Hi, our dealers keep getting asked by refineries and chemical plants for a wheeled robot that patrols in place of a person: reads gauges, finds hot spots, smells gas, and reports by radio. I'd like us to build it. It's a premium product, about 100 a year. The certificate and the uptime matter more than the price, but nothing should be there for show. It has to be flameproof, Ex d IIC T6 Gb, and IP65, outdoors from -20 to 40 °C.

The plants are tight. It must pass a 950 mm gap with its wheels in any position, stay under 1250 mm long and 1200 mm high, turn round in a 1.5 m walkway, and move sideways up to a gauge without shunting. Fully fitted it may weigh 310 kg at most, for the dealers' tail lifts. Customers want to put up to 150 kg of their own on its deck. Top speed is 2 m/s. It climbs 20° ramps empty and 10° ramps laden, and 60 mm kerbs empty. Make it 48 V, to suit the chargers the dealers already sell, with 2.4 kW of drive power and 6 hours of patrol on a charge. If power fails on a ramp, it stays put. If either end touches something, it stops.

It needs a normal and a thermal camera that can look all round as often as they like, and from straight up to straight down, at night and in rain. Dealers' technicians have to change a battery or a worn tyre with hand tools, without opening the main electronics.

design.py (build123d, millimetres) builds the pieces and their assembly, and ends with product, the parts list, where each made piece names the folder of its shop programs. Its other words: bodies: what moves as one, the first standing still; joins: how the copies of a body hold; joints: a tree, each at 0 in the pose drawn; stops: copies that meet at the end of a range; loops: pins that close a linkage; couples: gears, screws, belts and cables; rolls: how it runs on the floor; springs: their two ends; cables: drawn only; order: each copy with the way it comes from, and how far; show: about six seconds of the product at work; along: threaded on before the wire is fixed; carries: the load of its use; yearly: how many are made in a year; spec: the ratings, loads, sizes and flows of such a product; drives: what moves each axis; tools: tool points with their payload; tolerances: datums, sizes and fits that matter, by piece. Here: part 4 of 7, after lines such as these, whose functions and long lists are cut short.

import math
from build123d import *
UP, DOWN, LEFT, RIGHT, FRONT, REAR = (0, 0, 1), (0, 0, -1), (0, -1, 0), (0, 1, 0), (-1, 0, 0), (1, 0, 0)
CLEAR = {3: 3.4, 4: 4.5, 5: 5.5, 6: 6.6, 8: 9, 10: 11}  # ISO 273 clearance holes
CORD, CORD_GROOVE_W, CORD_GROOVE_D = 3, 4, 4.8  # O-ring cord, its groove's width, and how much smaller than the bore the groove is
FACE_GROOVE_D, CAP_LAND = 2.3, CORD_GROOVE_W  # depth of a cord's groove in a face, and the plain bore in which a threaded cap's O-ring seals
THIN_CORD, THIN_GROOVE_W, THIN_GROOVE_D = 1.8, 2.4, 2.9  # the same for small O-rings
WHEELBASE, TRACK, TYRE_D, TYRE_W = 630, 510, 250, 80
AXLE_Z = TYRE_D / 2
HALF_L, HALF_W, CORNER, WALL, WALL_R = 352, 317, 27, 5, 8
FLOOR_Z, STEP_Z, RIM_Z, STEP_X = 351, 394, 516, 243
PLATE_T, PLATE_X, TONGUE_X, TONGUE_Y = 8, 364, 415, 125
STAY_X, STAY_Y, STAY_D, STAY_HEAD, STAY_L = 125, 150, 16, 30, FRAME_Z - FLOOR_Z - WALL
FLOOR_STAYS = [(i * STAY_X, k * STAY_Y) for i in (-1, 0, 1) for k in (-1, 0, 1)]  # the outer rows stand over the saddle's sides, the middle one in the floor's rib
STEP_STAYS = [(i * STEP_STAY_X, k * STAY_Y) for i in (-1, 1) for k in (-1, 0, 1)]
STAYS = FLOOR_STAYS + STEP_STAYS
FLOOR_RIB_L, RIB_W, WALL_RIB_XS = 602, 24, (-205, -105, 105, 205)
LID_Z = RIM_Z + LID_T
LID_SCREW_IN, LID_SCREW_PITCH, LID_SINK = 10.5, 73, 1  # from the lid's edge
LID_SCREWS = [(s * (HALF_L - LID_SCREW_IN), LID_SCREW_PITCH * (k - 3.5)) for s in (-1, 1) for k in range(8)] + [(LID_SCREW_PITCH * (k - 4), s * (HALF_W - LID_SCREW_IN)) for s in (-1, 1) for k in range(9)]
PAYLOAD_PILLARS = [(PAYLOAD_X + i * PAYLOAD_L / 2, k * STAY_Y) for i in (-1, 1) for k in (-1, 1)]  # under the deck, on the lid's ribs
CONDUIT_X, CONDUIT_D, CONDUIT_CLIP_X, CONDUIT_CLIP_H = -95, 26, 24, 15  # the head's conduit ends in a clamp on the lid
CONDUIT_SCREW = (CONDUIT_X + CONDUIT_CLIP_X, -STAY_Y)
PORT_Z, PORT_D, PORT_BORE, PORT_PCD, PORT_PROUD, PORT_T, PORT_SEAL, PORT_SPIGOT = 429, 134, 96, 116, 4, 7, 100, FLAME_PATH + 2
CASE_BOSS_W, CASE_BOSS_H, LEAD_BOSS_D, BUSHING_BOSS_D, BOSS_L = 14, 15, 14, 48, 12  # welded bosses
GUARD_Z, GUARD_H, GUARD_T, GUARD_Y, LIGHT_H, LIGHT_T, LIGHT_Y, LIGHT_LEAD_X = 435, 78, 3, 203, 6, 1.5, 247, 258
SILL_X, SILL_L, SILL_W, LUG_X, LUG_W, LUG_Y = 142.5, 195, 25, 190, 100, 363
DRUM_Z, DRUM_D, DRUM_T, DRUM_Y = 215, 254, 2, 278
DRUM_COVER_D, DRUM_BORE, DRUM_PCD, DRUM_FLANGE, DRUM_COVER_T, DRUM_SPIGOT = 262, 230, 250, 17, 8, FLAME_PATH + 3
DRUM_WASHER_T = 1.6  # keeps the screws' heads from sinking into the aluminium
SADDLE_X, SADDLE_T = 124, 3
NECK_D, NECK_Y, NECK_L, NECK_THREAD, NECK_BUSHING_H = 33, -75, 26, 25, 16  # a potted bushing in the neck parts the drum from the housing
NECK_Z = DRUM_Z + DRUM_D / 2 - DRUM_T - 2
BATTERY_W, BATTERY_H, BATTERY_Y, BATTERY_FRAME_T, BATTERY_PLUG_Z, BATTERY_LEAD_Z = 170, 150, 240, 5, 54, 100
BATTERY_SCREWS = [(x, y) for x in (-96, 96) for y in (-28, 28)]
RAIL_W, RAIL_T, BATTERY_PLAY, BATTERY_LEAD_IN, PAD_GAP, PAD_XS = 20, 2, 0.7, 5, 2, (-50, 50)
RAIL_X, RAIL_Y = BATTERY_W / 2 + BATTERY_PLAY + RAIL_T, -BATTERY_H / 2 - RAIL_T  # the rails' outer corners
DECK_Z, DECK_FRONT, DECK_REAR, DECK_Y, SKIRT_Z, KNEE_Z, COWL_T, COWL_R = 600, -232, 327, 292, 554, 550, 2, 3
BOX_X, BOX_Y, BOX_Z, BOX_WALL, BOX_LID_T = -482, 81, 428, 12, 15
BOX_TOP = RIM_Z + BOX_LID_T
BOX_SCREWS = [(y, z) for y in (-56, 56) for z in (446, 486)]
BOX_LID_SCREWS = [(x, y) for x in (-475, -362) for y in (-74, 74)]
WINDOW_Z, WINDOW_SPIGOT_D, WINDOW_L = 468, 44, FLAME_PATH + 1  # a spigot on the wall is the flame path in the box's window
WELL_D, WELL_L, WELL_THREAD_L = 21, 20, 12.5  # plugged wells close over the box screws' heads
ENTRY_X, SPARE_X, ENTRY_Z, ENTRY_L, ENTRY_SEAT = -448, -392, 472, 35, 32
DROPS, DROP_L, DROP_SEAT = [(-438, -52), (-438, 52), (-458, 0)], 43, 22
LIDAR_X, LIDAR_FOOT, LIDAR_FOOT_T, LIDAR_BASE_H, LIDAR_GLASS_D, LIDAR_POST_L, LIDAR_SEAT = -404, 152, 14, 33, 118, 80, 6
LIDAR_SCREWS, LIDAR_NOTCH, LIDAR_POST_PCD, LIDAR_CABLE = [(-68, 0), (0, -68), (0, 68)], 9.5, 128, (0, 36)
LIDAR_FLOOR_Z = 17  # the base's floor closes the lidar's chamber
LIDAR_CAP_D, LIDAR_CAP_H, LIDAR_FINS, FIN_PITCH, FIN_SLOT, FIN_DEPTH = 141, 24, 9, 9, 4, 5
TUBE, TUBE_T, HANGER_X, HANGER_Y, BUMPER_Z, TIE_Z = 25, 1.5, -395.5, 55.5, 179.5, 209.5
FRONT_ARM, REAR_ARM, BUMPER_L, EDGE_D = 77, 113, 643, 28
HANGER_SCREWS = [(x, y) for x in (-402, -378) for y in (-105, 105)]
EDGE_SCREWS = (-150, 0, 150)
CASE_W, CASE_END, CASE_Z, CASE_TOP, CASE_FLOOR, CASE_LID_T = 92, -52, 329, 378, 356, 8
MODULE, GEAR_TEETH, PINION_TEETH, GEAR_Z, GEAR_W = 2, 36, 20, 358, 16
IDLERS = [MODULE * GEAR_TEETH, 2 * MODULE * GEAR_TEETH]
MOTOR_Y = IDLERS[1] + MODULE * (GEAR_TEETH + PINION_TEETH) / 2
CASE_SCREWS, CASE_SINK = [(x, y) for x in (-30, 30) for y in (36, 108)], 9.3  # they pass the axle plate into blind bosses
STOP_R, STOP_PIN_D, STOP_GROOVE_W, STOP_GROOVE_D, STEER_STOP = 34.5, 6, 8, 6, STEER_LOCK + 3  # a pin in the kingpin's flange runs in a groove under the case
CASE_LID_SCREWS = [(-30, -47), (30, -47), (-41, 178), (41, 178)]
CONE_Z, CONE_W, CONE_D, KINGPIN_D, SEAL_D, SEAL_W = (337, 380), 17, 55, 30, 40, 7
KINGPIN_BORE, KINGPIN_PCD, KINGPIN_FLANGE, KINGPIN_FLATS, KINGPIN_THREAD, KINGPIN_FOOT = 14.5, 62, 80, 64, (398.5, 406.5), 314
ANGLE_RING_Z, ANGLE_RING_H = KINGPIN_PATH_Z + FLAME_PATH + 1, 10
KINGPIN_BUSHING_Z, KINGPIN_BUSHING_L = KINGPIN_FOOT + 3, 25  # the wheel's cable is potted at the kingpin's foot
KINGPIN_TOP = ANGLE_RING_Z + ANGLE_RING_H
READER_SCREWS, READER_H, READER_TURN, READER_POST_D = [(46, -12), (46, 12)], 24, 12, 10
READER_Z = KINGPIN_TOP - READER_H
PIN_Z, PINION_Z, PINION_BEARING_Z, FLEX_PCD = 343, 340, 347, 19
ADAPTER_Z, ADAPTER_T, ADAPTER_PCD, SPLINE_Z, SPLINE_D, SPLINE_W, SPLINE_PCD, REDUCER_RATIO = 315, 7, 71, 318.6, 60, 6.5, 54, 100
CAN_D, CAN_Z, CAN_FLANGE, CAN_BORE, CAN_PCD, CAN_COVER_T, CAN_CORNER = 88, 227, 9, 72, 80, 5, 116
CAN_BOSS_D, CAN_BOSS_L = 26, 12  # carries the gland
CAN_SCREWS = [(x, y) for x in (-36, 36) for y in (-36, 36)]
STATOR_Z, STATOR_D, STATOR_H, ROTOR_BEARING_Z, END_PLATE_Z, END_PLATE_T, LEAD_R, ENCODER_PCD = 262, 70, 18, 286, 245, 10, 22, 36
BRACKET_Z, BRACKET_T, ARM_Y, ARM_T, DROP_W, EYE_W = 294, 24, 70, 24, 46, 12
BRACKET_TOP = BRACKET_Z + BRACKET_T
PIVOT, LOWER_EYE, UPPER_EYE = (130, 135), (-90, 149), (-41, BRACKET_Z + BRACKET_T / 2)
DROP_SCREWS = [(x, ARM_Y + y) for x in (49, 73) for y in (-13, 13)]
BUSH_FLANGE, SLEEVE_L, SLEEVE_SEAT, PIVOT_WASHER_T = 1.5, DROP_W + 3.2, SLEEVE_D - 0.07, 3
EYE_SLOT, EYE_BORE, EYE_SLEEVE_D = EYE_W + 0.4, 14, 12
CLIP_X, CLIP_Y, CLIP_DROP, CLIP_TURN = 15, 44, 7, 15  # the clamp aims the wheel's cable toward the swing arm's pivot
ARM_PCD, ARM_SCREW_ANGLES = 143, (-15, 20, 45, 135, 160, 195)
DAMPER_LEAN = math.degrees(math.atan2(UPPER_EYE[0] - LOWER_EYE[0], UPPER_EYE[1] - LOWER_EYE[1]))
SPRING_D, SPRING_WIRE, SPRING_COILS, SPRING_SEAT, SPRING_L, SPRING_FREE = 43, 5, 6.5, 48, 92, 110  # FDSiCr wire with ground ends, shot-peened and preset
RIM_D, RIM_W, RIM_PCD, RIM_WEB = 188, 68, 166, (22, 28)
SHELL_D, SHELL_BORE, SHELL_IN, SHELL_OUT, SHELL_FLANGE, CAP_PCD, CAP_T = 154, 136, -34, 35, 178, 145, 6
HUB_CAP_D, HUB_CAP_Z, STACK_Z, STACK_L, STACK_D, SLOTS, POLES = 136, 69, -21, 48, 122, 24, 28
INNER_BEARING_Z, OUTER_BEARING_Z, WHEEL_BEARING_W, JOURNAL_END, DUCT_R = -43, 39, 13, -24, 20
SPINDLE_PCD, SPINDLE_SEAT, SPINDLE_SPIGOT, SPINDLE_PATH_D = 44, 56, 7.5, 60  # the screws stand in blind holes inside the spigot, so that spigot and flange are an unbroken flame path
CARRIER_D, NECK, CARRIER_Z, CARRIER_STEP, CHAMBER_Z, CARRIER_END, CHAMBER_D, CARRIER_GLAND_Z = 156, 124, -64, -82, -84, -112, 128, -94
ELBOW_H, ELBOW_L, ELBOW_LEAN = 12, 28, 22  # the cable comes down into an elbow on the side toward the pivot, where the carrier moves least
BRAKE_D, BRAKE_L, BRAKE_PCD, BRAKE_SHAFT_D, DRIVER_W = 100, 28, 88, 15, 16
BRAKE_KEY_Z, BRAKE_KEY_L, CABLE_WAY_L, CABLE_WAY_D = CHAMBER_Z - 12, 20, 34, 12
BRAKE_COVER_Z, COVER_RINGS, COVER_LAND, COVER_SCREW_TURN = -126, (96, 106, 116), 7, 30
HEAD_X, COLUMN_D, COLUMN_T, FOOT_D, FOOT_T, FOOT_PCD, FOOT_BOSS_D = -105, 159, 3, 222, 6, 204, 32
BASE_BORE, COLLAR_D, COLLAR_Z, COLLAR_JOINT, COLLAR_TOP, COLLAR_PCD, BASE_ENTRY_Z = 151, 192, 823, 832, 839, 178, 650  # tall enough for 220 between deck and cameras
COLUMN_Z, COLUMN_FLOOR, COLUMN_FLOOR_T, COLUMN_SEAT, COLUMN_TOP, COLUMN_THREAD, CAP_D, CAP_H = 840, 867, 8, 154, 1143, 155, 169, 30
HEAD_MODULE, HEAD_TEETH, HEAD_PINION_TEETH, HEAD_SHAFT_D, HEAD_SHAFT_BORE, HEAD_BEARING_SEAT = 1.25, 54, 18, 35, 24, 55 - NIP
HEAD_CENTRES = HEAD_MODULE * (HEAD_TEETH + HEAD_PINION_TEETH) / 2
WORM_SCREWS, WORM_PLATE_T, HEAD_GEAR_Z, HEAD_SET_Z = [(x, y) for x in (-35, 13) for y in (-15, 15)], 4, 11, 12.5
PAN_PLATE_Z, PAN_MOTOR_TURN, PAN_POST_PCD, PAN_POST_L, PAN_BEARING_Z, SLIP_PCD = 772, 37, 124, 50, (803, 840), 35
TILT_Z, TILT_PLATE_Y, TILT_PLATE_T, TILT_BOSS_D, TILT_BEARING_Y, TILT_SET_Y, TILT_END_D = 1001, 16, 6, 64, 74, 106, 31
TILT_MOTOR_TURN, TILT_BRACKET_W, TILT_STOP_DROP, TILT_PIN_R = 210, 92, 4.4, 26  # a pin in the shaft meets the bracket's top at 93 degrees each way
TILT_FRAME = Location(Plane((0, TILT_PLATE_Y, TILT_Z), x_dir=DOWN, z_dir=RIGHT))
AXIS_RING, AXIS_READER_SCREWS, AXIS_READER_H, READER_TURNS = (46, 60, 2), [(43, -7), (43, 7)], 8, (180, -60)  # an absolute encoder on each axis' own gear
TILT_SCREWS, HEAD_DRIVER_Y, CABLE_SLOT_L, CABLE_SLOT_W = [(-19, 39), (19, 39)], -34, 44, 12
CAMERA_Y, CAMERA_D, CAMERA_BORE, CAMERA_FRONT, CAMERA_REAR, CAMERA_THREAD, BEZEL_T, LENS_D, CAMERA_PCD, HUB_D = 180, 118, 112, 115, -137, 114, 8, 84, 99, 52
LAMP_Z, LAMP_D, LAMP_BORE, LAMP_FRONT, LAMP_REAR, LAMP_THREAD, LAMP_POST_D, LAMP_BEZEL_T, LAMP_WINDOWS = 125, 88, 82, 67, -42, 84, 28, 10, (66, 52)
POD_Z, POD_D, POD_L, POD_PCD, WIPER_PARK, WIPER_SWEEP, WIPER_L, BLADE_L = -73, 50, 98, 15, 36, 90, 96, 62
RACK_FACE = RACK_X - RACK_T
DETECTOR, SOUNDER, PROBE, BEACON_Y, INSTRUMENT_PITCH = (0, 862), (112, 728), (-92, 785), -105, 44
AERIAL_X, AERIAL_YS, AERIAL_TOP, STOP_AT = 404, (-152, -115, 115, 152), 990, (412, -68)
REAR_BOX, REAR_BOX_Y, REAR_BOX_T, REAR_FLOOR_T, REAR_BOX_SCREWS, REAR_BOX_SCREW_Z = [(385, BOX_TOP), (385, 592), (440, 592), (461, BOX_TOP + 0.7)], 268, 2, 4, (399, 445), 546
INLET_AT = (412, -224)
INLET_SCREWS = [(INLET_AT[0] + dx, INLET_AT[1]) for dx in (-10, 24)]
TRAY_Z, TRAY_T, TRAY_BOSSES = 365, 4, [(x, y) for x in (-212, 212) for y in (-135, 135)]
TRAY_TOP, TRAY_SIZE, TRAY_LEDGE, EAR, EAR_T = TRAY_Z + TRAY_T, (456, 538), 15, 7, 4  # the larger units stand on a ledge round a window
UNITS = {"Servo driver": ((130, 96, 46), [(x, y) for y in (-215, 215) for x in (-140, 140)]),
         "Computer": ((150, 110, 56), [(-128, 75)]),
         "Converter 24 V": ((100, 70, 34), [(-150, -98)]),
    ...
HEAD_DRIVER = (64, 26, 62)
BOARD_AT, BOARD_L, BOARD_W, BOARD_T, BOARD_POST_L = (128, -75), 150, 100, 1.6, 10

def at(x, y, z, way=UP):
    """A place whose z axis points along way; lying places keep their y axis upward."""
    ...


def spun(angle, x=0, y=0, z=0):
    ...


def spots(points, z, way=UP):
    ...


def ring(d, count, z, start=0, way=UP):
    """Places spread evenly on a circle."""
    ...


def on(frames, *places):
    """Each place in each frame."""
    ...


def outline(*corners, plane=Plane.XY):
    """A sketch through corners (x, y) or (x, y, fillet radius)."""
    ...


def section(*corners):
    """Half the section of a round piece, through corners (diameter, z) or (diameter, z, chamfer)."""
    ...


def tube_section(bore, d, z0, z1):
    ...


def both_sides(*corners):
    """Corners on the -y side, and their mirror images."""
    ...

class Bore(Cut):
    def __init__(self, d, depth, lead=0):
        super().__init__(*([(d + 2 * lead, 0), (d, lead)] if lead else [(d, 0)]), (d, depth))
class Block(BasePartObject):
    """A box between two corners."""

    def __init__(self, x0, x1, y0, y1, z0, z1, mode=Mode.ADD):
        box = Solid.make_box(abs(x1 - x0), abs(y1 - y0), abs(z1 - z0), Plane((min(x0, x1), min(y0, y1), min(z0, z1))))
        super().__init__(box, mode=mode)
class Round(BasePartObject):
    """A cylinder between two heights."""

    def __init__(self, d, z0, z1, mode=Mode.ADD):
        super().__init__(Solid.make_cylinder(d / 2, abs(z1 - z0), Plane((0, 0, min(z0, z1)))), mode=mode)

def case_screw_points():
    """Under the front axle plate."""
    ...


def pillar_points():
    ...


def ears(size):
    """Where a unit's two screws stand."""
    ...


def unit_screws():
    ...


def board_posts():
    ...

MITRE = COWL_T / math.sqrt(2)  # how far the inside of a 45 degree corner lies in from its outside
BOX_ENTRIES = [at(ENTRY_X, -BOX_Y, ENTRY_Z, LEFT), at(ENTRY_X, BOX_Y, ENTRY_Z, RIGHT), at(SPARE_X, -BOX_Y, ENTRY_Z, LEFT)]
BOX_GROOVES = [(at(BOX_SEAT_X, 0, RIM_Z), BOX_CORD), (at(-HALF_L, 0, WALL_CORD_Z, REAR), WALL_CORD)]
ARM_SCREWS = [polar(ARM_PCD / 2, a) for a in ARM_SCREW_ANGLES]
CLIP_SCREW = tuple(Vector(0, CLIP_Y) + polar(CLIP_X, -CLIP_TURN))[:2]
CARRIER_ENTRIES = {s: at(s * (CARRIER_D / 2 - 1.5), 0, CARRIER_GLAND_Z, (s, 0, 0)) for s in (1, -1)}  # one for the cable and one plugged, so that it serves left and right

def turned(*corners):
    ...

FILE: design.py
def coil_ends(bore, d, z0, z1, high, count):
    """The end windings on both faces of a stator's stack."""
    with BuildPart() as coils:
        for z, way in ((z0, -1), (z1, 1)):
            revolve(section((bore, z), (d, z), (d, z + way * high, 0.3 * high), (bore, z + way * high, 0.3 * high)), Axis.Z)
            with Locations((0, 0, z + way * high)):
                with PolarLocations((bore + d) / 4, count):
                    Box(d - bore, 1.5, 1.5 * high, mode=Mode.SUBTRACT)
    return coils.part


def make_hub_windings():
    return coil_ends(84, STACK_D - 8, STACK_Z, STACK_Z + STACK_L, 8, SLOTS)


def make_hall_board():
    with BuildPart() as board:
        revolve(tube_section(62, 82, STACK_Z - 1.6, STACK_Z), Axis.Z)
        Block(-50, 50, -50, 12, STACK_Z - 2, STACK_Z, Mode.SUBTRACT)
    return board.part


def magnet_ring(bore, d, z0, z1, poles, face):
    with BuildPart() as magnets:
        revolve(tube_section(bore, d, z0, z1), Axis.Z)
        with Locations((0, 0, (z0 + z1) / 2)):
            with PolarLocations(face / 2, poles):
                Box(5, 1, z1 - z0, mode=Mode.SUBTRACT)
    return magnets.part


def make_hub_magnets():
    return magnet_ring(STACK_D + 1.4, SHELL_BORE - 0.06, STACK_Z, STACK_Z + STACK_L, POLES, STACK_D + 1.4)


def make_brake_body():
    """From its mounting face along z."""
    with BuildPart() as brake:
        revolve(section((30, 0), (BRAKE_D, 0), (BRAKE_D, 10), (BRAKE_D - 2, 10), (BRAKE_D - 2, 11), (BRAKE_D, 11), (BRAKE_D, BRAKE_L, 1), (22, BRAKE_L), (22, 23), (30, 23), (30, 10), (78, 10), (78, 3), (30, 3)), Axis.Z)
        with Locations(*ring(BRAKE_PCD, 3, BRAKE_L, 90)):
            Bore(CLEAR[5], BRAKE_L)
        with Locations(*ring(ENCODER_PCD, 2, BRAKE_L, 90)):
            Bore(3, 9)
    return brake.part


def make_brake_disc():
    with BuildPart() as disc:
        revolve(section((BRAKE_SHAFT_D + 0.03, 1), (28, 1), (28, 3.2), (76, 3.2), (76, 9.8), (28, 9.8), (28, 22.5), (BRAKE_SHAFT_D + 0.03, 22.5)), Axis.Z)
        Block(0, BRAKE_SHAFT_D / 2 + 2.3, -2.5, 2.5, 0, 23, Mode.SUBTRACT)
    return disc.part


def make_encoder_board():
    with BuildPart() as board:
        with BuildSketch(Plane.XY.offset(3)):
            SlotOverall(44, 26, rotation=90)
        extrude(amount=1.6)
        Block(-2.5, 2.5, -2.5, 2.5, 2, 3)
        Block(4, 10, -6, 6, 4.6, 8)
        with Locations(*ring(ENCODER_PCD, 2, 0, 90)):
            Round(6, 0, 3)
            Round(CLEAR[3], 0, 5, Mode.SUBTRACT)
    return board.part


def make_servo_stator():
    with BuildPart() as stator:
        revolve(tube_section(51.2, STATOR_D, 0, STATOR_H), Axis.Z)
        with Locations((0, 0, STATOR_H / 2)):
            with PolarLocations(25.6, 18):
                Box(2.4, 1.2, STATOR_H, mode=Mode.SUBTRACT)
    return stator.part


def make_servo_windings():
    return coil_ends(54, STATOR_D - 4.5, 0, STATOR_H, 5, 18)


def make_servo_rotor():
    return magnet_ring(40, 50, -2, STATOR_H + 2, 20, 50)


def make_circular_spline():
    with BuildPart() as spline:
        revolve(section((43.3, 0), (SPLINE_D, 0, 0.5), (SPLINE_D, SPLINE_W, 0.5), (43.3, SPLINE_W)), Axis.Z)
        with Locations(*ring(SPLINE_PCD, 12, SPLINE_W, 15)):
            Bore(3.5, SPLINE_W)
    return spline.part


def make_flexspline():
    low = SPLINE_Z - PINION_Z
    with BuildPart() as cup:
        revolve(section((10, low), (27.2, low), (27.2, low + 0.3), (42.4, low + 0.3, 1.8), (42.4, -0.5), (42.9, 0), (42.9, SPLINE_W), (41.3, SPLINE_W), (41.3, low + 0.8, 1.5),
                        (27.2, low + 0.8), (27.2, low + 3.6), (10, low + 3.6)), Axis.Z)
        with Locations(*ring(FLEX_PCD, 6, low + 3.6)):
            Bore(CLEAR[5], 3.6)
    return cup.part


def make_wave_generator():
    with BuildPart() as plug:
        revolve(section((0, 0), (41, 0), (41, SPLINE_W - 0.3), (38, SPLINE_W - 0.3), (38, 4), (33, 4), (33, SPLINE_W - 0.3), (18.8, SPLINE_W - 0.3), (18.8, SPLINE_W + 4.6), (0, SPLINE_W + 4.6)), Axis.Z)
        with BuildSketch():
            Circle(4)
            with Locations((8.52, 0)):
                Rectangle(10, 10, mode=Mode.SUBTRACT)
        extrude(amount=SPLINE_W + 3.5, mode=Mode.SUBTRACT)
        Round(8, SPLINE_W + 3.5, SPLINE_W + 5, Mode.SUBTRACT)
    return plug.part


def make_angle_reader():
    with BuildPart() as reader:
        Block(36, 52, -18, 18, 0, 6)
        Block(36, 50, -7, 7, 6, READER_H)
        Block(21, 36, -7, 7, READER_H - ANGLE_RING_H, READER_H)
        with Locations(*spots(READER_SCREWS, 6)):
            Bore(CLEAR[4], 6)
    return reader.part


def make_axis_reader(plate):
    """On a plate of that thickness, with its tongue 0.5 under the ring on the gear."""
    with BuildPart() as reader:
        Block(37, 49, -11, 11, 0, AXIS_READER_H)
        Block(24, 37, -5, 5, 0, HEAD_GEAR_Z - plate - AXIS_RING[2] - 0.5)
        with Locations(*spots(AXIS_READER_SCREWS, AXIS_READER_H)):
            Bore(CLEAR[3], AXIS_READER_H)
    return reader.part


def make_worm_motor():
    """Its mounting face is z = 0."""
    with BuildPart() as motor:
        extrude(outline(*both_sides((-40, -20, 3), (18, -20, 3))), -33)
        Round(13, 0, 1)
        with Locations(at(-40, 0, -16.5, FRONT)):
            Round(31.5, 0, 44)
        Round(8.1, -30, 1, Mode.SUBTRACT)
        with Locations(*WORM_SCREWS):
            Bore(4, 7)
    return motor.part


def output_shaft(d, z0, z1, flat, flat_l):
    with BuildPart() as shaft:
        revolve(section((0, z0), (d, z0), (d, z1, 0.4), (0, z1)), Axis.Z)
        Block(flat, d, -d, d, z1 - flat_l, z1, Mode.SUBTRACT)
    return shaft.part


def make_worm_motor_shaft():
    return output_shaft(8, -29.9, HEAD_GEAR_Z + 17, 3, 12)


def make_wiper_motor():
    with BuildPart() as motor:
        revolve(section((0, -50), (20, -50, 1), (20, 0), (4.1, 0), (4.1, -10), (0, -10)), Axis.Z)
        with Locations(*ring(POD_PCD, 2, 0)):
            Bore(3, 6.5)
    return motor.part


def make_wiper_motor_shaft():
    return output_shaft(4, -9.9, 12, 1.5, 8)


def make_slip_ring():
    with BuildPart() as stator:
        revolve(section((0, 0), (44, 0), (44, 2.5), (22, 2.5), (22, 36), (8.1, 36), (8.1, 20), (0, 20)), Axis.Z)
        with Locations(*ring(SLIP_PCD, 2, 2.5)):
            Bore(CLEAR[3], 2.5)
    return stator.part


def make_slip_ring_rotor():
    return turned((0, 20.1), (8, 20.1), (8, 37), (HEAD_SHAFT_BORE - 0.1, 37), (HEAD_SHAFT_BORE - 0.1, 45, 0.5), (0, 45))


def make_camera_glass():
    return turned((0, -2), (LENS_D + 4, -2), (LENS_D + 4, 4), (LENS_D - 0.2, 4), (LENS_D - 0.2, BEZEL_T), (0, BEZEL_T))


def make_camera_module():
    with BuildPart() as camera:
        revolve(section((0, -16), (LENS_D + 3.8, -16), (LENS_D + 3.8, -2), (70, -2), (58, -6), (58, -12), (0, -12)), Axis.Z)
        Block(-29, 29, -31, 31, -90, -16)
        with BuildSketch(Plane.XY.offset(-16)):
            SlotCenterToCenter(CAMERA_PCD, 9, rotation=45)
        extrude(amount=4)
        with Locations(*ring(CAMERA_PCD, 2, -12, 45)):
            Bore(CLEAR[4], 4)
    return camera.part


def make_camera_lens():
    return turned((0, -12), (58, -12), (58, -7), (46, -5), (44, -6), (32, -4), (30, -5), (16, -3), (0, -2.5))


def make_lamp_module():
    """From the housing's floor along z, with a field of LED lenses."""
    length = LAMP_FRONT - LAMP_REAR - 15
    with BuildPart() as lamp:
        Round(68, 0, length)
        with Locations(*ring(58, 2, 0)):
            Round(CLEAR[4], 0, 3, Mode.SUBTRACT)
        for s in (-1, 1):
            Block(s * 24.5, s * 35, -4.5, 4.5, 3, length, Mode.SUBTRACT)
        with Locations(*[(x, y) for x in range(-20, 21, 10) for y in range(-20, 21, 10) if abs(x) + abs(y) < 40]):
            Round(8.5, length, length + 2)
    return lamp.part


def make_lidar():
    with BuildPart() as lidar:
        revolve(section((0, 0), (103, 0), (103, 14), (100, 14), (100, 66), (103, 66), (103, 80, 2), (0, 80)), Axis.Z)
        with Locations(at(0, 0, 0, DOWN)):
            Bore(6, 8)
    return lidar.part


def make_safety_edge():
    """On its rail; along z, with its back on x = 0."""
    with BuildPart() as edge:
        with BuildSketch():
            add(outline(*both_sides((-EDGE_D, -TUBE / 2, 9), (0, -TUBE / 2, 1))))
            with Locations((-21, 0)):
                Circle(3.5, mode=Mode.SUBTRACT)
            with Locations((-8, -7), (-8, 7)):
                SlotOverall(9, 4, mode=Mode.SUBTRACT)
        extrude(amount=BUMPER_L / 2 + TUBE_T, both=True)
        with Locations(*[at(0, 0, z, REAR) for z in EDGE_SCREWS]):
            Bore(5, 11.5)
    return edge.part


def make_battery():
    with BuildPart() as battery:
        with BuildSketch(Plane.XY.offset(-BATTERY_Y - 20)):
            RectangleRounded(BATTERY_W, BATTERY_H, 8)
        extrude(amount=2 * BATTERY_Y + 26)
        chamfer(battery.faces().sort_by(Axis.Z)[0].edges(), BATTERY_LEAD_IN)
        Block(-104, 104, -40, 40, BATTERY_Y, BATTERY_Y + 6)
        with Locations(*spots(BATTERY_SCREWS, BATTERY_Y + 6)):
            Bore(CLEAR[6], 6)
        Block(-50, 50, -6, 6, BATTERY_Y + 6, BATTERY_Y + 24)  # handle
        Block(-40, 40, -6, 6, BATTERY_Y + 6, BATTERY_Y + 18, Mode.SUBTRACT)
        Block(-20, 20, BATTERY_PLUG_Z - 10, BATTERY_PLUG_Z + 10, BATTERY_Y + 6, BATTERY_Y + 12)  # socket, behind the left drum cover
    return battery.part


def socket_xs(size):
    return [k * size[0] / 3 for k in (-1, 0, 1)]


def make_unit(size, finned=False):
    """A boxed electrical unit with two ears, and three keyed sockets on top."""
    length, width, high = size
    with BuildPart() as unit:
        Block(-length / 2, length / 2, -width / 2, width / 2, 0, high)
        Block(-length / 2 - 2 * EAR, length / 2 + 2 * EAR, -10, 10, 0, EAR_T)
        with Locations(*spots(ears(size), EAR_T)):
            Bore(CLEAR[4], EAR_T)
        with Locations(*[(x, 0) for x in socket_xs(size)]):
            Block(-length / 8, length / 8, -7, 7, high, high + 6)
        if finned:
            with Locations(*[(0, s * y) for s in (-1, 1) for y in range(14, width // 2 - 3, 8)]):
                Block(-length / 2, length / 2, -2.5, 2.5, high - 10, high, Mode.SUBTRACT)
    return unit.part


def instrument_threads():
    return ring(INSTRUMENT_PITCH, 2, 0, 0, DOWN)


def make_gas_detector():
    """From the rack's face along z, with its sensing head below and the beacon's body at its side."""
    with BuildPart() as detector:
        revolve(section((0, 0), (104, 0), (104, 46), (116, 46), (116, 66, 4), (84, 66), (80, 62), (0, 62)), Axis.Z)
        with Locations(at(0, 0, 28, REAR)):
            Round(38, -70, 68)
            Round(22, 68, -BEACON_Y)
        with Locations(at(0, 0, 30, LEFT)):
            for d, z0, z1 in ((28, 40, 74), (42, 74, 80), (47, 80, 84), (44, 84, 86), (47, 86, 108), (44, 108, 110), (47, 110, 118), (38, 118, 128), (36, 128, 130), (38, 130, 143)):
                Round(d, z0, z1)
        with Locations(at(-BEACON_Y, 0, 30, RIGHT)):
            for d, z0, z1 in ((42, -29, -19), (40, -19, -17), (44, -17, 29), (40, 29, 31), (42, 31, 37)):
                Round(d, z0, z1)
        with Locations(*instrument_threads()):
            Bore(5, 9)
    return detector.part


def make_beacon_lens():
    with BuildPart() as lens:
        with BuildSketch(Plane.XZ):
            Ellipse(17, 34)
            Rectangle(17, 34, align=Align.MIN, mode=Mode.INTERSECT)
        revolve(axis=Axis.Z)
    return lens.part


def make_sounder():
    with BuildPart() as sounder:
        revolve(section((0, 0), (104, 0), (104, 40), (116, 50), (116, 110), (156, 110), (156, 122, 1), (116, 122), (116, 130), (76, 145), (0, 145)), Axis.Z)
        with Locations(*ring(16, 6, 145), *ring(34, 12, 145), *ring(52, 12, 145, 15), at(0, 0, 145)):
            Bore(4, 5)
        with Locations(*ring(137, 6, 122, 30)):
            Round(9, 0, 5)
        with Locations(*instrument_threads()):
            Bore(5, 9)
    return sounder.part


def make_gas_probe():
    with BuildPart() as probe:
        Block(-29, 29, -12, 12, 0, 14)
        with Locations(at(0, 0, 33, RIGHT)):
            Round(54, -36, 28)
            Round(46, 28, 34)
            Round(42, -44, -36)
        with Locations(at(0, -44, 33, LEFT)):
            Bore(20, 10)
        with Locations(*instrument_threads()):
            Bore(5, 9)
    return probe.part


def make_antenna_base():
    return turned((0, -12), (12, -12, 0.8), (12, 0), (21, 0), (21, 12), (19, 12), (19, 27), (21, 27), (21, 48, 1), (0, 48))


def make_antenna():
    top = AERIAL_TOP - REAR_BOX[1][1]
    return turned((0, 48), (19, 48), (19, top - 22), (23, top - 22), (23, top, 1.5), (0, top))


def make_stop_switch():
    with BuildPart() as switch:
        revolve(section((0, -40), (22, -40), (22, 0), (42, 0), (42, 14, 3), (0, 14)), Axis.Z)
    return switch.part


def make_stop_button():
    return turned((0, 14), (16, 14), (16, 26), (34, 28), (34, 36), (22, 41), (0, 42))


def make_inlet_box():
    """Hangs under the antenna housing, with the key switch and a spare cable entry."""
    with BuildPart() as box:
        extrude(outline((-22, 0), (-22, -98), (14, -98), (14, -52), (32, -22), (32, 0), plane=Plane.XZ), 22, both=True)
        with Locations(at(8, -22, -30, LEFT)):
            Round(14, 0, 12)
        with Locations(*[(x - INLET_AT[0], 0) for x, y in INLET_SCREWS]):
            Bore(5, 9)
        with Locations(at(-4, -22, -76, LEFT)):
            Bore(20, 10)
    return box.part


def make_inlet_key():
    with BuildPart() as key:
        Round(16, 0, 8)
        Block(-11, 11, -3, 3, 8, 20)
    return key.part


# ---------------------------------------------------------------- where the copies stand

HOME = [Location()]
ENDS = [spun(0), spun(180)]  # nose and tail
CORNER_NAMES, HANDS = ("front left", "rear left", "rear right", "front right"), (1, -1, 1, -1)
KINGPINS = [spun(turn, x * WHEELBASE / 2, y * TRACK / 2) for turn, x, y in ((0, -1, -1), (0, 1, -1), (180, 1, 1), (180, -1, 1))]
WHEELS = on(KINGPINS, at(0, 0, AXLE_Z, LEFT))
MOTORS = on(KINGPINS, at(0, MOTOR_Y, 0))
PINIONS = on(MOTORS, spun(180 / PINION_TEETH))
MOTOR_ENDS = [motor * spun(270 - 45 * hand) for motor, hand in zip(MOTORS, HANDS)]
INWARD = [kingpin * spun(90 - (90 - READER_TURN) * hand) for kingpin, hand in zip(KINGPINS, HANDS)]  # x toward the robot's middle, and a little inboard, clear of the frame's ledge
CLIPS = [kingpin * spun(90 - (90 + CLIP_TURN) * hand, 0, CLIP_Y, BRACKET_Z) for kingpin, hand in zip(KINGPINS, HANDS)]
ELBOWS = [wheel * CARRIER_ENTRIES[hand] * spun(90 - (90 + ELBOW_LEAN) * hand) for wheel, hand in zip(WHEELS, HANDS)]
LEGS = [kingpin * at(0, ARM_Y, 0, LEFT if hand > 0 else RIGHT) for kingpin, hand in zip(KINGPINS, HANDS)]
DAMPERS = on(LEGS, at(*LOWER_EYE, 0) * spun(-DAMPER_LEAN) * Rot(-90, 0, 0))
IDLER_PLACES = [at(0, IDLERS[0], 0) * spun(180 / GEAR_TEETH), at(0, IDLERS[1], 0)]
BRAKES = on(WHEELS, at(0, 0, CHAMBER_Z, DOWN))
SIDES = [spun(0), spun(180)]  # left and right
PORTS = on(SIDES, at(0, -HALF_W, PORT_Z, LEFT))
LEAD_ENTRIES = on(ENDS, *[at(-LIGHT_LEAD_X, s * HALF_W, GUARD_Z, (0, -s, 0)) for s in (-1, 1)])
BUSHINGS = on(ENDS, at(-HALF_L, 0, WINDOW_Z, REAR))
WELLS = on(ENDS, *[at(WALL - HALF_L, y, z, REAR) for y, z in BOX_SCREWS])
DRUM = at(0, 0, DRUM_Z, LEFT)
DRUM_ENDS = on(SIDES, at(0, -DRUM_Y, DRUM_Z, LEFT))
GUARDS = [at(0, 0, GUARD_Z) * Rot(*turn) for turn in ((0, 0, 0), (0, 180, 0), (0, 0, 180), (180, 0, 0))]
SIDE_ENTRIES = on(on(ENDS, *BOX_ENTRIES[:2]), at(0, 0, ENTRY_L))
THIRD_ENTRIES = on(ENDS, BOX_ENTRIES[2] * at(0, 0, ENTRY_L))
LIDAR = at(LIDAR_X, 0, BOX_TOP)
LIDAR_BASE = LIDAR * at(0, 0, LIDAR_FOOT_T)
LIDAR_CAP = LIDAR_BASE * at(0, 0, LIDAR_BASE_H + LIDAR_POST_L)
BARS = [end * at(HANGER_X - TUBE - arm, 0, BUMPER_Z) for end, arm in zip(ENDS, (FRONT_ARM, REAR_ARM))]
HEAD = at(HEAD_X, 0, 0)
PAN = HEAD * at(0, 0, PAN_PLATE_Z)
TILT = HEAD * TILT_FRAME
WORMS = [PAN * spun(PAN_MOTOR_TURN, HEAD_CENTRES), TILT * spun(TILT_MOTOR_TURN, HEAD_CENTRES)]
AXIS_READERS = [PAN * spun(READER_TURNS[0], z=WORM_PLATE_T), TILT * spun(READER_TURNS[1], z=TILT_PLATE_T)]
HEAD_PINIONS = on([PAN, TILT], spun(180 + 180 / HEAD_PINION_TEETH, HEAD_CENTRES))
HEAD_GEARS = [PAN * at(0, 0, HEAD_GEAR_Z), TILT * spun(180, z=HEAD_GEAR_Z)]
TRUNNIONS = [HEAD * at(0, 0, TILT_Z, way) for way in (LEFT, RIGHT)]
HEAD_BEARINGS = [*[HEAD * at(0, 0, z) for z in PAN_BEARING_Z], *on(TRUNNIONS, at(0, 0, TILT_BEARING_Y))]
CAMERAS = [HEAD * at(0, s * CAMERA_Y, TILT_Z, FRONT) for s in (-1, 1)]
BEZELS = on(CAMERAS, at(0, 0, CAMERA_FRONT))
LAMPS = on(CAMERAS, at(0, LAMP_Z, 0))
POD = CAMERAS[0] * at(0, POD_Z, CAMERA_FRONT + BEZEL_T)
WIPER = POD * spun(-WIPER_PARK)
WIPER_FLATS = WIPER * spun(-90)
INSTRUMENTS = [at(RACK_FACE, y, z, FRONT) for y, z in (DETECTOR, SOUNDER, PROBE)]
AERIALS = spots([(AERIAL_X, y) for y in AERIAL_YS], REAR_BOX[1][1])
INLET = at(*INLET_AT, BOX_TOP)


def handed(*places):
    """Places (x toward the robot's middle, y inboard, z, way) at each corner."""
    return [kingpin * at(hand * x, y, z, way) for kingpin, hand in zip(KINGPINS, HANDS) for x, y, z, way in places]


PLACES = {
    "Wall half": ENDS,
    "Wall rib": on(SIDES, *[at(x, WALL - HALF_W, FLOOR_Z + WALL, REAR) for x in WALL_RIB_XS]),
    "Floor pan": HOME,
    "Floor rib": [at(0, 0, FLOOR_Z + WALL)],
    "Stay": spots(FLOOR_STAYS, FLOOR_Z + WALL),
    "Step stay": spots(STEP_STAYS, STEP_Z),
    "Axle plate": ENDS,
    "Kingpin boss": KINGPINS,
    "Reader post": on(INWARD, *spots(READER_SCREWS, STEP_Z)),
    "Case boss": on(ENDS, *spots(case_screw_points(), STEP_Z)),
    "Top frame": [at(0, 0, RIM_Z)],
    "Port ring": PORTS,
    "Lead boss": LEAD_ENTRIES,
    "Lead bushing": LEAD_ENTRIES,
    "Bushing boss": BUSHINGS,
    "Wall bushing": BUSHINGS,
    "Screw well": WELLS,
    "Well plug": on(WELLS, at(0, 0, WELL_L)),
    "Tray boss": spots(TRAY_BOSSES, FLOOR_Z + WALL),
    "Drum": [DRUM],
    "Drum ring": DRUM_ENDS,
    "Battery frame": on(SIDES, at(0, -BATTERY_Y, DRUM_Z, LEFT)),
    "Battery rail": [DRUM * spun(0, -RAIL_X, RAIL_Y), DRUM * spun(90, RAIL_X, RAIL_Y)],
    "Neck": [at(0, NECK_Y, NECK_Z)],
    "Saddle side": on(ENDS, at(-SADDLE_X, 0, 0, FRONT)),
    "Saddle end": on(SIDES, at(0, SADDLE_T - DRUM_Y, 0, LEFT)),
    "Sill": on(SIDES, *[at(s * SILL_X, SILL_W / 2 - HALF_W, FLOOR_Z - PLATE_T / 2) for s in (-1, 1)]),
    "Lifting lug": on(SIDES, *[at(s * LUG_X, -HALF_W, FLOOR_Z - PLATE_T) for s in (-1, 1)]),
    "Lid": [at(0, 0, LID_Z)],
    "Lid cord": [at(0, 0, RIM_Z, DOWN)],
    "Lid screw": spots(LID_SCREWS, LID_Z - LID_SINK),
    "Stay washer": spots(STAYS, LID_Z),
    "Stay screw": spots(STAYS, LID_Z + 1.5),
    "Port cover": on(PORTS, at(0, 0, PORT_PROUD)),
    "Port O-ring": on(PORTS, at(0, 0, PORT_PROUD - FACE_GROOVE_D / 2)),
    "Port screw": on(PORTS, *ring(PORT_PCD, 6, PORT_PROUD + PORT_T, 90)),
    "Drum cover": on(DRUM_ENDS, at(0, 0, DRUM_FLANGE)),
    "Drum O-ring": on(DRUM_ENDS, at(0, 0, DRUM_FLANGE - FACE_GROOVE_D / 2)),
    "Drum washer": on(DRUM_ENDS, *ring(DRUM_PCD, 8, DRUM_FLANGE + DRUM_COVER_T)),
    "Drum screw": on(DRUM_ENDS, *ring(DRUM_PCD, 8, DRUM_FLANGE + DRUM_COVER_T + DRUM_WASHER_T)),
    "Battery": [DRUM],
    "Battery pad": on([DRUM], *[at(x, BATTERY_H / 2 + PAD_GAP, BATTERY_FRAME_T / 2 - BATTERY_Y, RIGHT) * spun(180) for x in PAD_XS]),
    "Battery screw": on([DRUM], *spots(BATTERY_SCREWS, BATTERY_Y + 6)),
    "Corner guard": GUARDS,
    "Light strip": GUARDS,
    "Deck pillar": spots(pillar_points() + PAYLOAD_PILLARS, LID_Z),
    "Conduit clip": [at(CONDUIT_X, -STAY_Y, LID_Z) * Rot(180, 0, 0)],
    "Conduit clip screw": [at(*CONDUIT_SCREW, LID_Z + 1.6)],
    "Cowl": HOME,
    "Left cheek": HOME,
    "Right cheek": HOME,
    "Cowl corner": [spun(s * 45, -HALF_L + MITRE / 2, s * (HALF_W - CORNER - MITRE / 2)) * at(0, 0, 0, LEFT) for s in (-1, 1)],
    "Cowl recess": HOME,
    "Left shoulder panel": HOME,
    "Right shoulder panel": HOME,
    "Plate grommet": [DRUM * at(0, BATTERY_LEAD_Z, BATTERY_Y)],
    "Neck bushing": [at(0, NECK_Y, NECK_Z + NECK_L)],
    "Electronics plate": [at(0, 0, TRAY_TOP)],
    "Tray screw": spots(TRAY_BOSSES, TRAY_TOP),
    "Servo driver": spots(UNITS["Servo driver"][1], TRAY_TOP),
    "Computer": spots(UNITS["Computer"][1], TRAY_TOP),
    "Converter 24 V": spots(UNITS["Converter 24 V"][1], TRAY_TOP),
    "Converter 12 V": spots(UNITS["Converter 12 V"][1], TRAY_TOP),
    "Fuse block": spots(UNITS["Fuse block"][1], TRAY_TOP),
    "Router": spots(UNITS["Router"][1], TRAY_TOP),
    "Safety relay": spots(UNITS["Safety relay"][1], TRAY_TOP),
    "Contactor": spots(UNITS["Contactor"][1], TRAY_TOP),
    "Main fuse": spots(UNITS["Main fuse"][1], TRAY_TOP),
    "Distribution block": spots(UNITS["Distribution block"][1], TRAY_TOP),
    "Isolator": spots(UNITS["Isolator"][1], TRAY_TOP),
    "Gyroscope": spots(UNITS["Gyroscope"][1], TRAY_TOP),
    "Unit screw": spots(unit_screws(), TRAY_TOP + EAR_T),
    "Board post": spots(board_posts(), TRAY_TOP),

    "Control board": [at(*BOARD_AT, TRAY_TOP + BOARD_POST_L)],
    "Board screw": spots(board_posts(), TRAY_TOP + BOARD_POST_L + BOARD_T),
    "Wiring box": ENDS,
    "Side boss": on(ENDS, *BOX_ENTRIES),
    "Drop boss": on(ENDS, *spots(DROPS, BOX_Z, DOWN)),
    "Box screw": WELLS,
    "Box lid cord": on(ENDS, BOX_GROOVES[0][0]),
    "Wall cord": on(ENDS, BOX_GROOVES[1][0]),
    "Box gland": on(ENDS, at(LIDAR_X + LIDAR_CABLE[0], LIDAR_CABLE[1], RIM_Z, DOWN)),
    "Box lid": on(ENDS, at(0, 0, BOX_TOP)),
    "Box lid screw": on(ENDS, *spots(BOX_LID_SCREWS, BOX_TOP - 6)),
    "Side gland": SIDE_ENTRIES[:1],
    "Spare gland": SIDE_ENTRIES[1::2],
    "Charging socket": SIDE_ENTRIES[2:3],
    "Stopping plug": on(THIRD_ENTRIES[:1], at(0, 0, -2)),
    "Rack gland": THIRD_ENTRIES[1:],
    "Drop gland": on(ENDS, *spots(DROPS, BOX_Z - DROP_L, DOWN)),
    "Lidar foot": [LIDAR],
    "Lidar base": [LIDAR_BASE],
    "Lidar base screw": on([LIDAR_BASE], *spots(LIDAR_SCREWS, LIDAR_BASE_H - LIDAR_NOTCH)),
    "Lidar": [LIDAR_BASE * at(0, 0, LIDAR_BASE_H - LIDAR_SEAT)],
    "Lidar screw": [LIDAR_BASE * at(0, 0, LIDAR_BASE_H - 12, DOWN)],
    "Lidar plug": [LIDAR_BASE * at(0, 0, 0, DOWN)],
    "Lidar gland": [LIDAR_BASE * at(*LIDAR_CABLE, LIDAR_FLOOR_Z, DOWN)],
    "Lidar glass": [LIDAR_BASE * at(0, 0, LIDAR_BASE_H - LIDAR_SEAT)],
    "Lidar post": on([LIDAR_BASE], *ring(LIDAR_POST_PCD, 3, LIDAR_BASE_H)),
    "Lidar cap": [LIDAR_CAP],
    "Lidar cap screw": on([LIDAR_CAP], *ring(LIDAR_POST_PCD, 3, LIDAR_CAP_H - FIN_DEPTH)),
    "Hanger plate": on(ENDS, at(0, 0, STEP_Z - PLATE_T)),
    "Hanger upright": on(ENDS, *[at(HANGER_X, s * HANGER_Y, BUMPER_Z - TUBE / 2) for s in (-1, 1)]),
    "Hanger tie": on(ENDS, at(HANGER_X, HANGER_Y - TUBE / 2, TIE_Z, LEFT)),
    "Front hanger arm": [at(HANGER_X - TUBE / 2, s * HANGER_Y, BUMPER_Z, FRONT) for s in (-1, 1)],
    "Rear hanger arm": [at(TUBE / 2 - HANGER_X, s * HANGER_Y, BUMPER_Z, REAR) for s in (-1, 1)],
    "Bumper bar": on(BARS, at(0, BUMPER_L / 2, 0, LEFT)),
    "Bumper end": on(BARS, *[at(0, s * BUMPER_L / 2, 0, (0, s, 0)) for s in (-1, 1)]),
    "Safety edge": on(BARS, at(-TUBE / 2, 0, 0, LEFT)),
    "Edge screw": on(BARS, *[at(TUBE_T - TUBE / 2, y, 0, REAR) for y in EDGE_SCREWS]),
    "Hanger screw": on(ENDS, *spots(HANGER_SCREWS, STEP_Z - 2 * PLATE_T, DOWN)),
    "Gear case": KINGPINS,
    "Gear case lid": KINGPINS,
    "Case lid screw": on(KINGPINS, *spots(CASE_LID_SCREWS, CASE_TOP + CASE_LID_T - 4.5)),
    "Case screw": on(KINGPINS, *spots(CASE_SCREWS, CASE_Z + CASE_SINK, DOWN)),
    "Kingpin bearing cup": on(KINGPINS, at(0, 0, CONE_Z[0] + CONE_W, DOWN), at(0, 0, CONE_Z[1])),
    "Kingpin bearing cone": on(KINGPINS, at(0, 0, CONE_Z[0] + CONE_W, DOWN), at(0, 0, CONE_Z[1])),
    "Kingpin seal": on(KINGPINS, at(0, 0, CASE_Z)),
    "Kingpin": KINGPINS,
    "Kingpin bushing": on(KINGPINS, at(0, 0, KINGPIN_BUSHING_Z)),
    "Kingpin liner": on(KINGPINS, at(0, 0, KINGPIN_TOP)),
    "Steering stop pin": on(KINGPINS, at(0, -STOP_R, BRACKET_TOP)),
    "Kingpin key": on(KINGPINS, at(KINGPIN_D / 2 - 4, 0, GEAR_Z + GEAR_W / 2 + 1)),
    "Steering gear": KINGPINS,
    "Kingpin nut": on(KINGPINS, at(0, 0, CONE_Z[1] + CONE_W)),
    "Angle ring": on(KINGPINS, at(0, 0, ANGLE_RING_Z)),
    "Angle reader": on(INWARD, at(0, 0, READER_Z)),
    "Reader screw": on(INWARD, *spots(READER_SCREWS, READER_Z + 6)),
    "Idler": on(KINGPINS, *IDLER_PLACES),
    "Idler bearing": on(KINGPINS, *on(IDLER_PLACES, at(0, 0, GEAR_Z + 1))),
    "Idler pin": on(KINGPINS, *on(IDLER_PLACES, at(0, 0, PIN_Z))),
    "Steering pinion": PINIONS,
    "Pinion bearing inner ring": on(MOTORS, at(0, 0, PINION_BEARING_Z)),
    "Pinion bearing outer ring": on(MOTORS, at(0, 0, PINION_BEARING_Z)),
    "Pinion top bearing inner ring": on(MOTORS, at(0, 0, CASE_TOP)),
    "Pinion top bearing outer ring": on(MOTORS, at(0, 0, CASE_TOP)),
    "Motor adapter": MOTORS,
    "Adapter screw": on(MOTORS, *ring(ADAPTER_PCD, 4, ADAPTER_Z + 6, 0, DOWN)),
    "Circular spline": on(MOTORS, at(0, 0, SPLINE_Z, DOWN)),
    "Flexspline": on(PINIONS, at(0, 0, SPLINE_Z, DOWN)),
    "Wave generator": on(MOTORS, at(0, 0, SPLINE_Z, DOWN)),
    "Spline screw": on(MOTORS, *ring(SPLINE_PCD, 12, SPLINE_Z - SPLINE_W, 15, DOWN)),
    "Flexspline screw": on(PINIONS, *ring(FLEX_PCD, 6, PINION_Z - 3.6, 0, DOWN)),
    "Generator washer": on(MOTORS, at(0, 0, SPLINE_Z)),
    "Generator screw": on(MOTORS, at(0, 0, SPLINE_Z + 1.6)),
    "Motor housing": MOTORS,
    "Motor screw": on(MOTORS, *spots(CAN_SCREWS, ADAPTER_Z - CAN_FLANGE, DOWN)),
    "Steering stator": on(MOTORS, at(0, 0, STATOR_Z)),
    "Steering windings": on(MOTORS, at(0, 0, STATOR_Z)),
    "Steering rotor": on(MOTORS, at(0, 0, STATOR_Z)),
    "Rotor shaft": MOTORS,
    "Rotor bearing inner ring": on(MOTORS, at(0, 0, ROTOR_BEARING_Z), at(0, 0, END_PLATE_Z + END_PLATE_T - 8)),
    "Rotor bearing outer ring": on(MOTORS, at(0, 0, ROTOR_BEARING_Z), at(0, 0, END_PLATE_Z + END_PLATE_T - 8)),
    "Motor end plate": MOTOR_ENDS,
    "Motor encoder": on(MOTOR_ENDS, at(0, 0, END_PLATE_Z, DOWN)),
    "Motor magnet": on(MOTORS, at(0, 0, END_PLATE_Z - 1)),
    "Motor encoder screw": on(MOTOR_ENDS, *ring(ENCODER_PCD, 2, END_PLATE_Z - 4.6, 90, DOWN)),
    "Motor cover": MOTOR_ENDS,
    "Motor O-ring": on(MOTORS, at(0, 0, CAN_Z - 0.2 + CORD_GROOVE_W / 2)),
    "Motor cover screw": on(MOTOR_ENDS, *ring(CAN_PCD, 4, CAN_Z - CAN_COVER_T, 0, DOWN)),
    "Motor gland": on(MOTOR_ENDS, at(LEAD_R, 0, CAN_Z - CAN_COVER_T - CAN_BOSS_L, DOWN)),
    "Steering bracket": [kingpin * at(0, 0, UPPER_EYE[1]) * Rot(0, 90 - 90 * hand, 0) for kingpin, hand in zip(KINGPINS, HANDS)],
    "Bracket washer": on(KINGPINS, *ring(KINGPIN_PCD, 4, BRACKET_Z, 45, DOWN)),
    "Bracket screw": on(KINGPINS, *ring(KINGPIN_PCD, 4, BRACKET_Z - 2.5, 45, DOWN)),
    "Cable clip": CLIPS,
    "Clip screw": handed((*CLIP_SCREW, BRACKET_Z - 1.6, DOWN)),
    "Drop arm": LEGS,
    "Drop arm screw": handed(*[(x, y, BRACKET_TOP, UP) for x, y in DROP_SCREWS]),
    "Swing arm": on(LEGS, at(0, AXLE_Z, 0)),
    "Pivot bush": on(LEGS, at(*PIVOT, DROP_W / 2), at(*PIVOT, -DROP_W / 2, DOWN)),
    "Pivot sleeve": on(LEGS, at(*PIVOT, 0)),
    "Pivot washer": on(LEGS, at(*PIVOT, SLEEVE_L / 2), at(*PIVOT, -SLEEVE_L / 2, DOWN)),
    "Pivot screw": handed((PIVOT[0], ARM_Y - SLEEVE_L / 2 - PIVOT_WASHER_T, PIVOT[1], LEFT)),
    "Pivot nut": handed((PIVOT[0], ARM_Y + SLEEVE_L / 2 + PIVOT_WASHER_T, PIVOT[1], RIGHT)),
    "Damper body": DAMPERS,
    "Damper rod": DAMPERS,
    "Eye bush": on(LEGS, at(*LOWER_EYE, -EYE_W / 2), at(*UPPER_EYE, -EYE_W / 2)),
    "Eye sleeve": on(LEGS, at(*LOWER_EYE, -EYE_SLOT / 2), at(*UPPER_EYE, -EYE_SLOT / 2)),
    "Preload collar": DAMPERS,
    "Spring": on(DAMPERS, at(0, 0, SPRING_SEAT)),
    "Upper eye screw": handed((UPPER_EYE[0], ARM_Y + DROP_W / 2, UPPER_EYE[1], RIGHT)),
    "Lower eye screw": handed((LOWER_EYE[0], ARM_Y + ARM_T / 2, LOWER_EYE[1], RIGHT)),
    "Lower eye nut": handed((LOWER_EYE[0], ARM_Y - ARM_T / 2, LOWER_EYE[1], LEFT)),
    "Motor carrier": WHEELS,
    "Arm screw": on(WHEELS, *spots(ARM_SCREWS, CARRIER_STEP + ARM_T)),
    "Carrier gland": ELBOWS,
    "Carrier plug": [wheel * CARRIER_ENTRIES[-hand] for wheel, hand in zip(WHEELS, HANDS)],
    "Spindle": WHEELS,
    "Spindle screw": on(WHEELS, *ring(SPINDLE_PCD, 6, CHAMBER_Z + 6, 0, DOWN)),
    "Inner wheel bearing inner ring": on(WHEELS, at(0, 0, INNER_BEARING_Z)),
    "Inner wheel bearing outer ring": on(WHEELS, at(0, 0, INNER_BEARING_Z)),
    "Outer wheel bearing inner ring": on(WHEELS, at(0, 0, OUTER_BEARING_Z)),
    "Outer wheel bearing outer ring": on(WHEELS, at(0, 0, OUTER_BEARING_Z)),
    "Inner circlip": on(WHEELS, at(0, 0, INNER_BEARING_Z + WHEEL_BEARING_W)),
    "Outer circlip": on(WHEELS, at(0, 0, OUTER_BEARING_Z + WHEEL_BEARING_W)),
    "Wheel seal": on(WHEELS, at(0, 0, CARRIER_Z + 1.5)),
    "Stator key": on(WHEELS, at(11, 0, 12)),
    "Hub stator": WHEELS,
    "Hub windings": WHEELS,
    "Hall board": WHEELS,
    "Hub magnets": WHEELS,
    "Rotor shell": WHEELS,
    "Inner cap": WHEELS,
    "Hub cap": WHEELS,
    "Inner cap screw": on(WHEELS, *ring(CAP_PCD, 8, SHELL_IN - CAP_T, 22.5, DOWN)),
    "Hub cap screw": on(WHEELS, *ring(CAP_PCD, 8, SHELL_OUT + CAP_T, 22.5)),
    "Rim": WHEELS,
    "Tyre": WHEELS,
    "Rim screw": on(WHEELS, *ring(RIM_PCD, 8, RIM_WEB[1])),
    "Brake shaft": WHEELS,
    "Brake shaft bearing inner ring": on(WHEELS, at(0, 0, CHAMBER_Z)),
    "Brake shaft bearing outer ring": on(WHEELS, at(0, 0, CHAMBER_Z)),
    "Brake key": on(WHEELS, at(BRAKE_SHAFT_D / 2 - 3, 0, BRAKE_KEY_Z)),
    "Brake body": BRAKES,
    "Brake disc": BRAKES,
    "Brake screw": on(BRAKES, *ring(BRAKE_PCD, 3, BRAKE_L, 90)),
    "Wheel encoder": on(BRAKES, at(0, 0, BRAKE_L)),
    "Wheel magnet": on(BRAKES, at(0, 0, BRAKE_L - 2)),
    "Wheel encoder screw": on(BRAKES, *ring(ENCODER_PCD, 2, BRAKE_L + 4.6, 90)),
    "Brake cover": WHEELS,
    "Brake O-ring": on(WHEELS, at(0, 0, CARRIER_END + COVER_LAND + THIN_GROOVE_W / 2)),
    "Brake cover screw": on(WHEELS, *ring(ARM_PCD, 6, CARRIER_END - CAP_T, COVER_SCREW_TURN, DOWN)),
    "Head foot": [HEAD * at(0, 0, DECK_Z)],
    "Foot boss": [HEAD * at(0, 0, DECK_Z + FOOT_T, DOWN)],
    "Foot gland": [HEAD * at(0, 0, DECK_Z + FOOT_T - BOSS_L, DOWN)],
    "Head base": [HEAD],
    "Head flange": [HEAD],
    "Head entry": [HEAD * at(0, COLUMN_D / 2, BASE_ENTRY_Z, RIGHT)],
    "Head gland": [HEAD * at(0, COLUMN_D / 2 + ENTRY_L, BASE_ENTRY_Z, RIGHT)],
    "Foot screw": on([HEAD], *ring(FOOT_PCD, 4, DECK_Z + FOOT_T, 45)),
    "Pan deck": [HEAD],
    "Collar screw": on([HEAD], *ring(COLLAR_PCD, 6, COLLAR_TOP)),
    "Head bearing inner ring": HEAD_BEARINGS,
    "Head bearing outer ring": HEAD_BEARINGS,
    "Head seal": on(HEAD_BEARINGS[1:], at(0, 0, 11 + SEAL_W, DOWN)),
    "Pan circlip": [HEAD * at(0, 0, PAN_BEARING_Z[0] - 1.5)],
    "Pan post": on([PAN], *ring(PAN_POST_PCD, 4, WORM_PLATE_T + PAN_POST_L, PAN_MOTOR_TURN, DOWN)),
    "Pan motor plate": [PAN],
    "Pan plate screw": on([PAN], *ring(PAN_POST_PCD, 4, 0, PAN_MOTOR_TURN, DOWN)),
    "Worm motor": WORMS,
    "Worm motor shaft": HEAD_PINIONS,
    "Pan motor screw": on(WORMS[:1], *spots(WORM_SCREWS, WORM_PLATE_T)),
    "Tilt motor screw": on(WORMS[1:], *spots(WORM_SCREWS, TILT_PLATE_T)),
    "Head pinion": on(HEAD_PINIONS, at(0, 0, HEAD_GEAR_Z)),
    "Head gear": HEAD_GEARS,
    "Axis ring": on(HEAD_GEARS, at(0, 0, -AXIS_RING[2])),
    "Pan reader": AXIS_READERS[:1],
    "Tilt reader": AXIS_READERS[1:],
    "Axis reader screw": on(AXIS_READERS, *spots(AXIS_READER_SCREWS, AXIS_READER_H)),
    "Pinion set screw": on(HEAD_PINIONS, at(9, 0, HEAD_GEAR_Z + HEAD_SET_Z + 0.5, REAR)),
    "Gear set screw": on(HEAD_GEARS, at(HEAD_SHAFT_D / 2 + 7, 0, HEAD_SET_Z, REAR)),
    "Slip ring": [PAN * spun(PAN_MOTOR_TURN, z=WORM_PLATE_T)],
    "Slip ring rotor": [PAN * spun(PAN_MOTOR_TURN, z=WORM_PLATE_T)],
    "Slip ring screw": on([PAN], *ring(SLIP_PCD, 2, WORM_PLATE_T + 2.5, PAN_MOTOR_TURN)),
    "Turntable": [HEAD],
    "Column": [HEAD],
    "Column cap": [HEAD * at(0, 0, COLUMN_TOP)],
    "Column O-ring": [HEAD * at(0, 0, COLUMN_TOP - CAP_LAND / 2)],
    "Tilt boss": TRUNNIONS,
    "Tilt bracket": [HEAD],
    "Tilt bracket screw": on([HEAD], *spots(TILT_SCREWS, COLUMN_FLOOR + TILT_PLATE_T)),
    "Head driver": [HEAD * at(0, HEAD_DRIVER_Y, COLUMN_FLOOR)],
    "Head driver screw": on([HEAD * at(0, HEAD_DRIVER_Y, 0)], *spots(ears(HEAD_DRIVER), COLUMN_FLOOR + EAR_T)),
    "Tilt shaft": [TILT * spun(180, z=-TILT_PLATE_Y)],
    "Tilt stop pin": [HEAD * at(0, TILT_PLATE_Y + TILT_PLATE_T / 2, TILT_Z + TILT_PIN_R - 14)],
    "Camera hub": TRUNNIONS,
    "Hub set screw": on(TRUNNIONS, at(0, -TILT_END_D / 2 - 9, TILT_SET_Y, LEFT)),
    "Left camera tube": CAMERAS[:1],
    "Right camera tube": CAMERAS[1:],
    "Camera bezel": BEZELS,
    "Camera cap": on(CAMERAS, at(0, 0, CAMERA_REAR, DOWN)),
    "Camera O-ring": on(CAMERAS, at(0, 0, CAMERA_REAR + CAP_LAND / 2)),
    "Camera glass": BEZELS[:1],
    "Thermal window": BEZELS[1:],
    "Zoom camera": [BEZELS[0]],
    "Zoom camera lens": [BEZELS[0]],
    "Thermal camera": [BEZELS[1]],
    "Thermal camera lens": [BEZELS[1]],
    "Camera screw": on(BEZELS, *ring(CAMERA_PCD, 2, -16, 45, DOWN)),
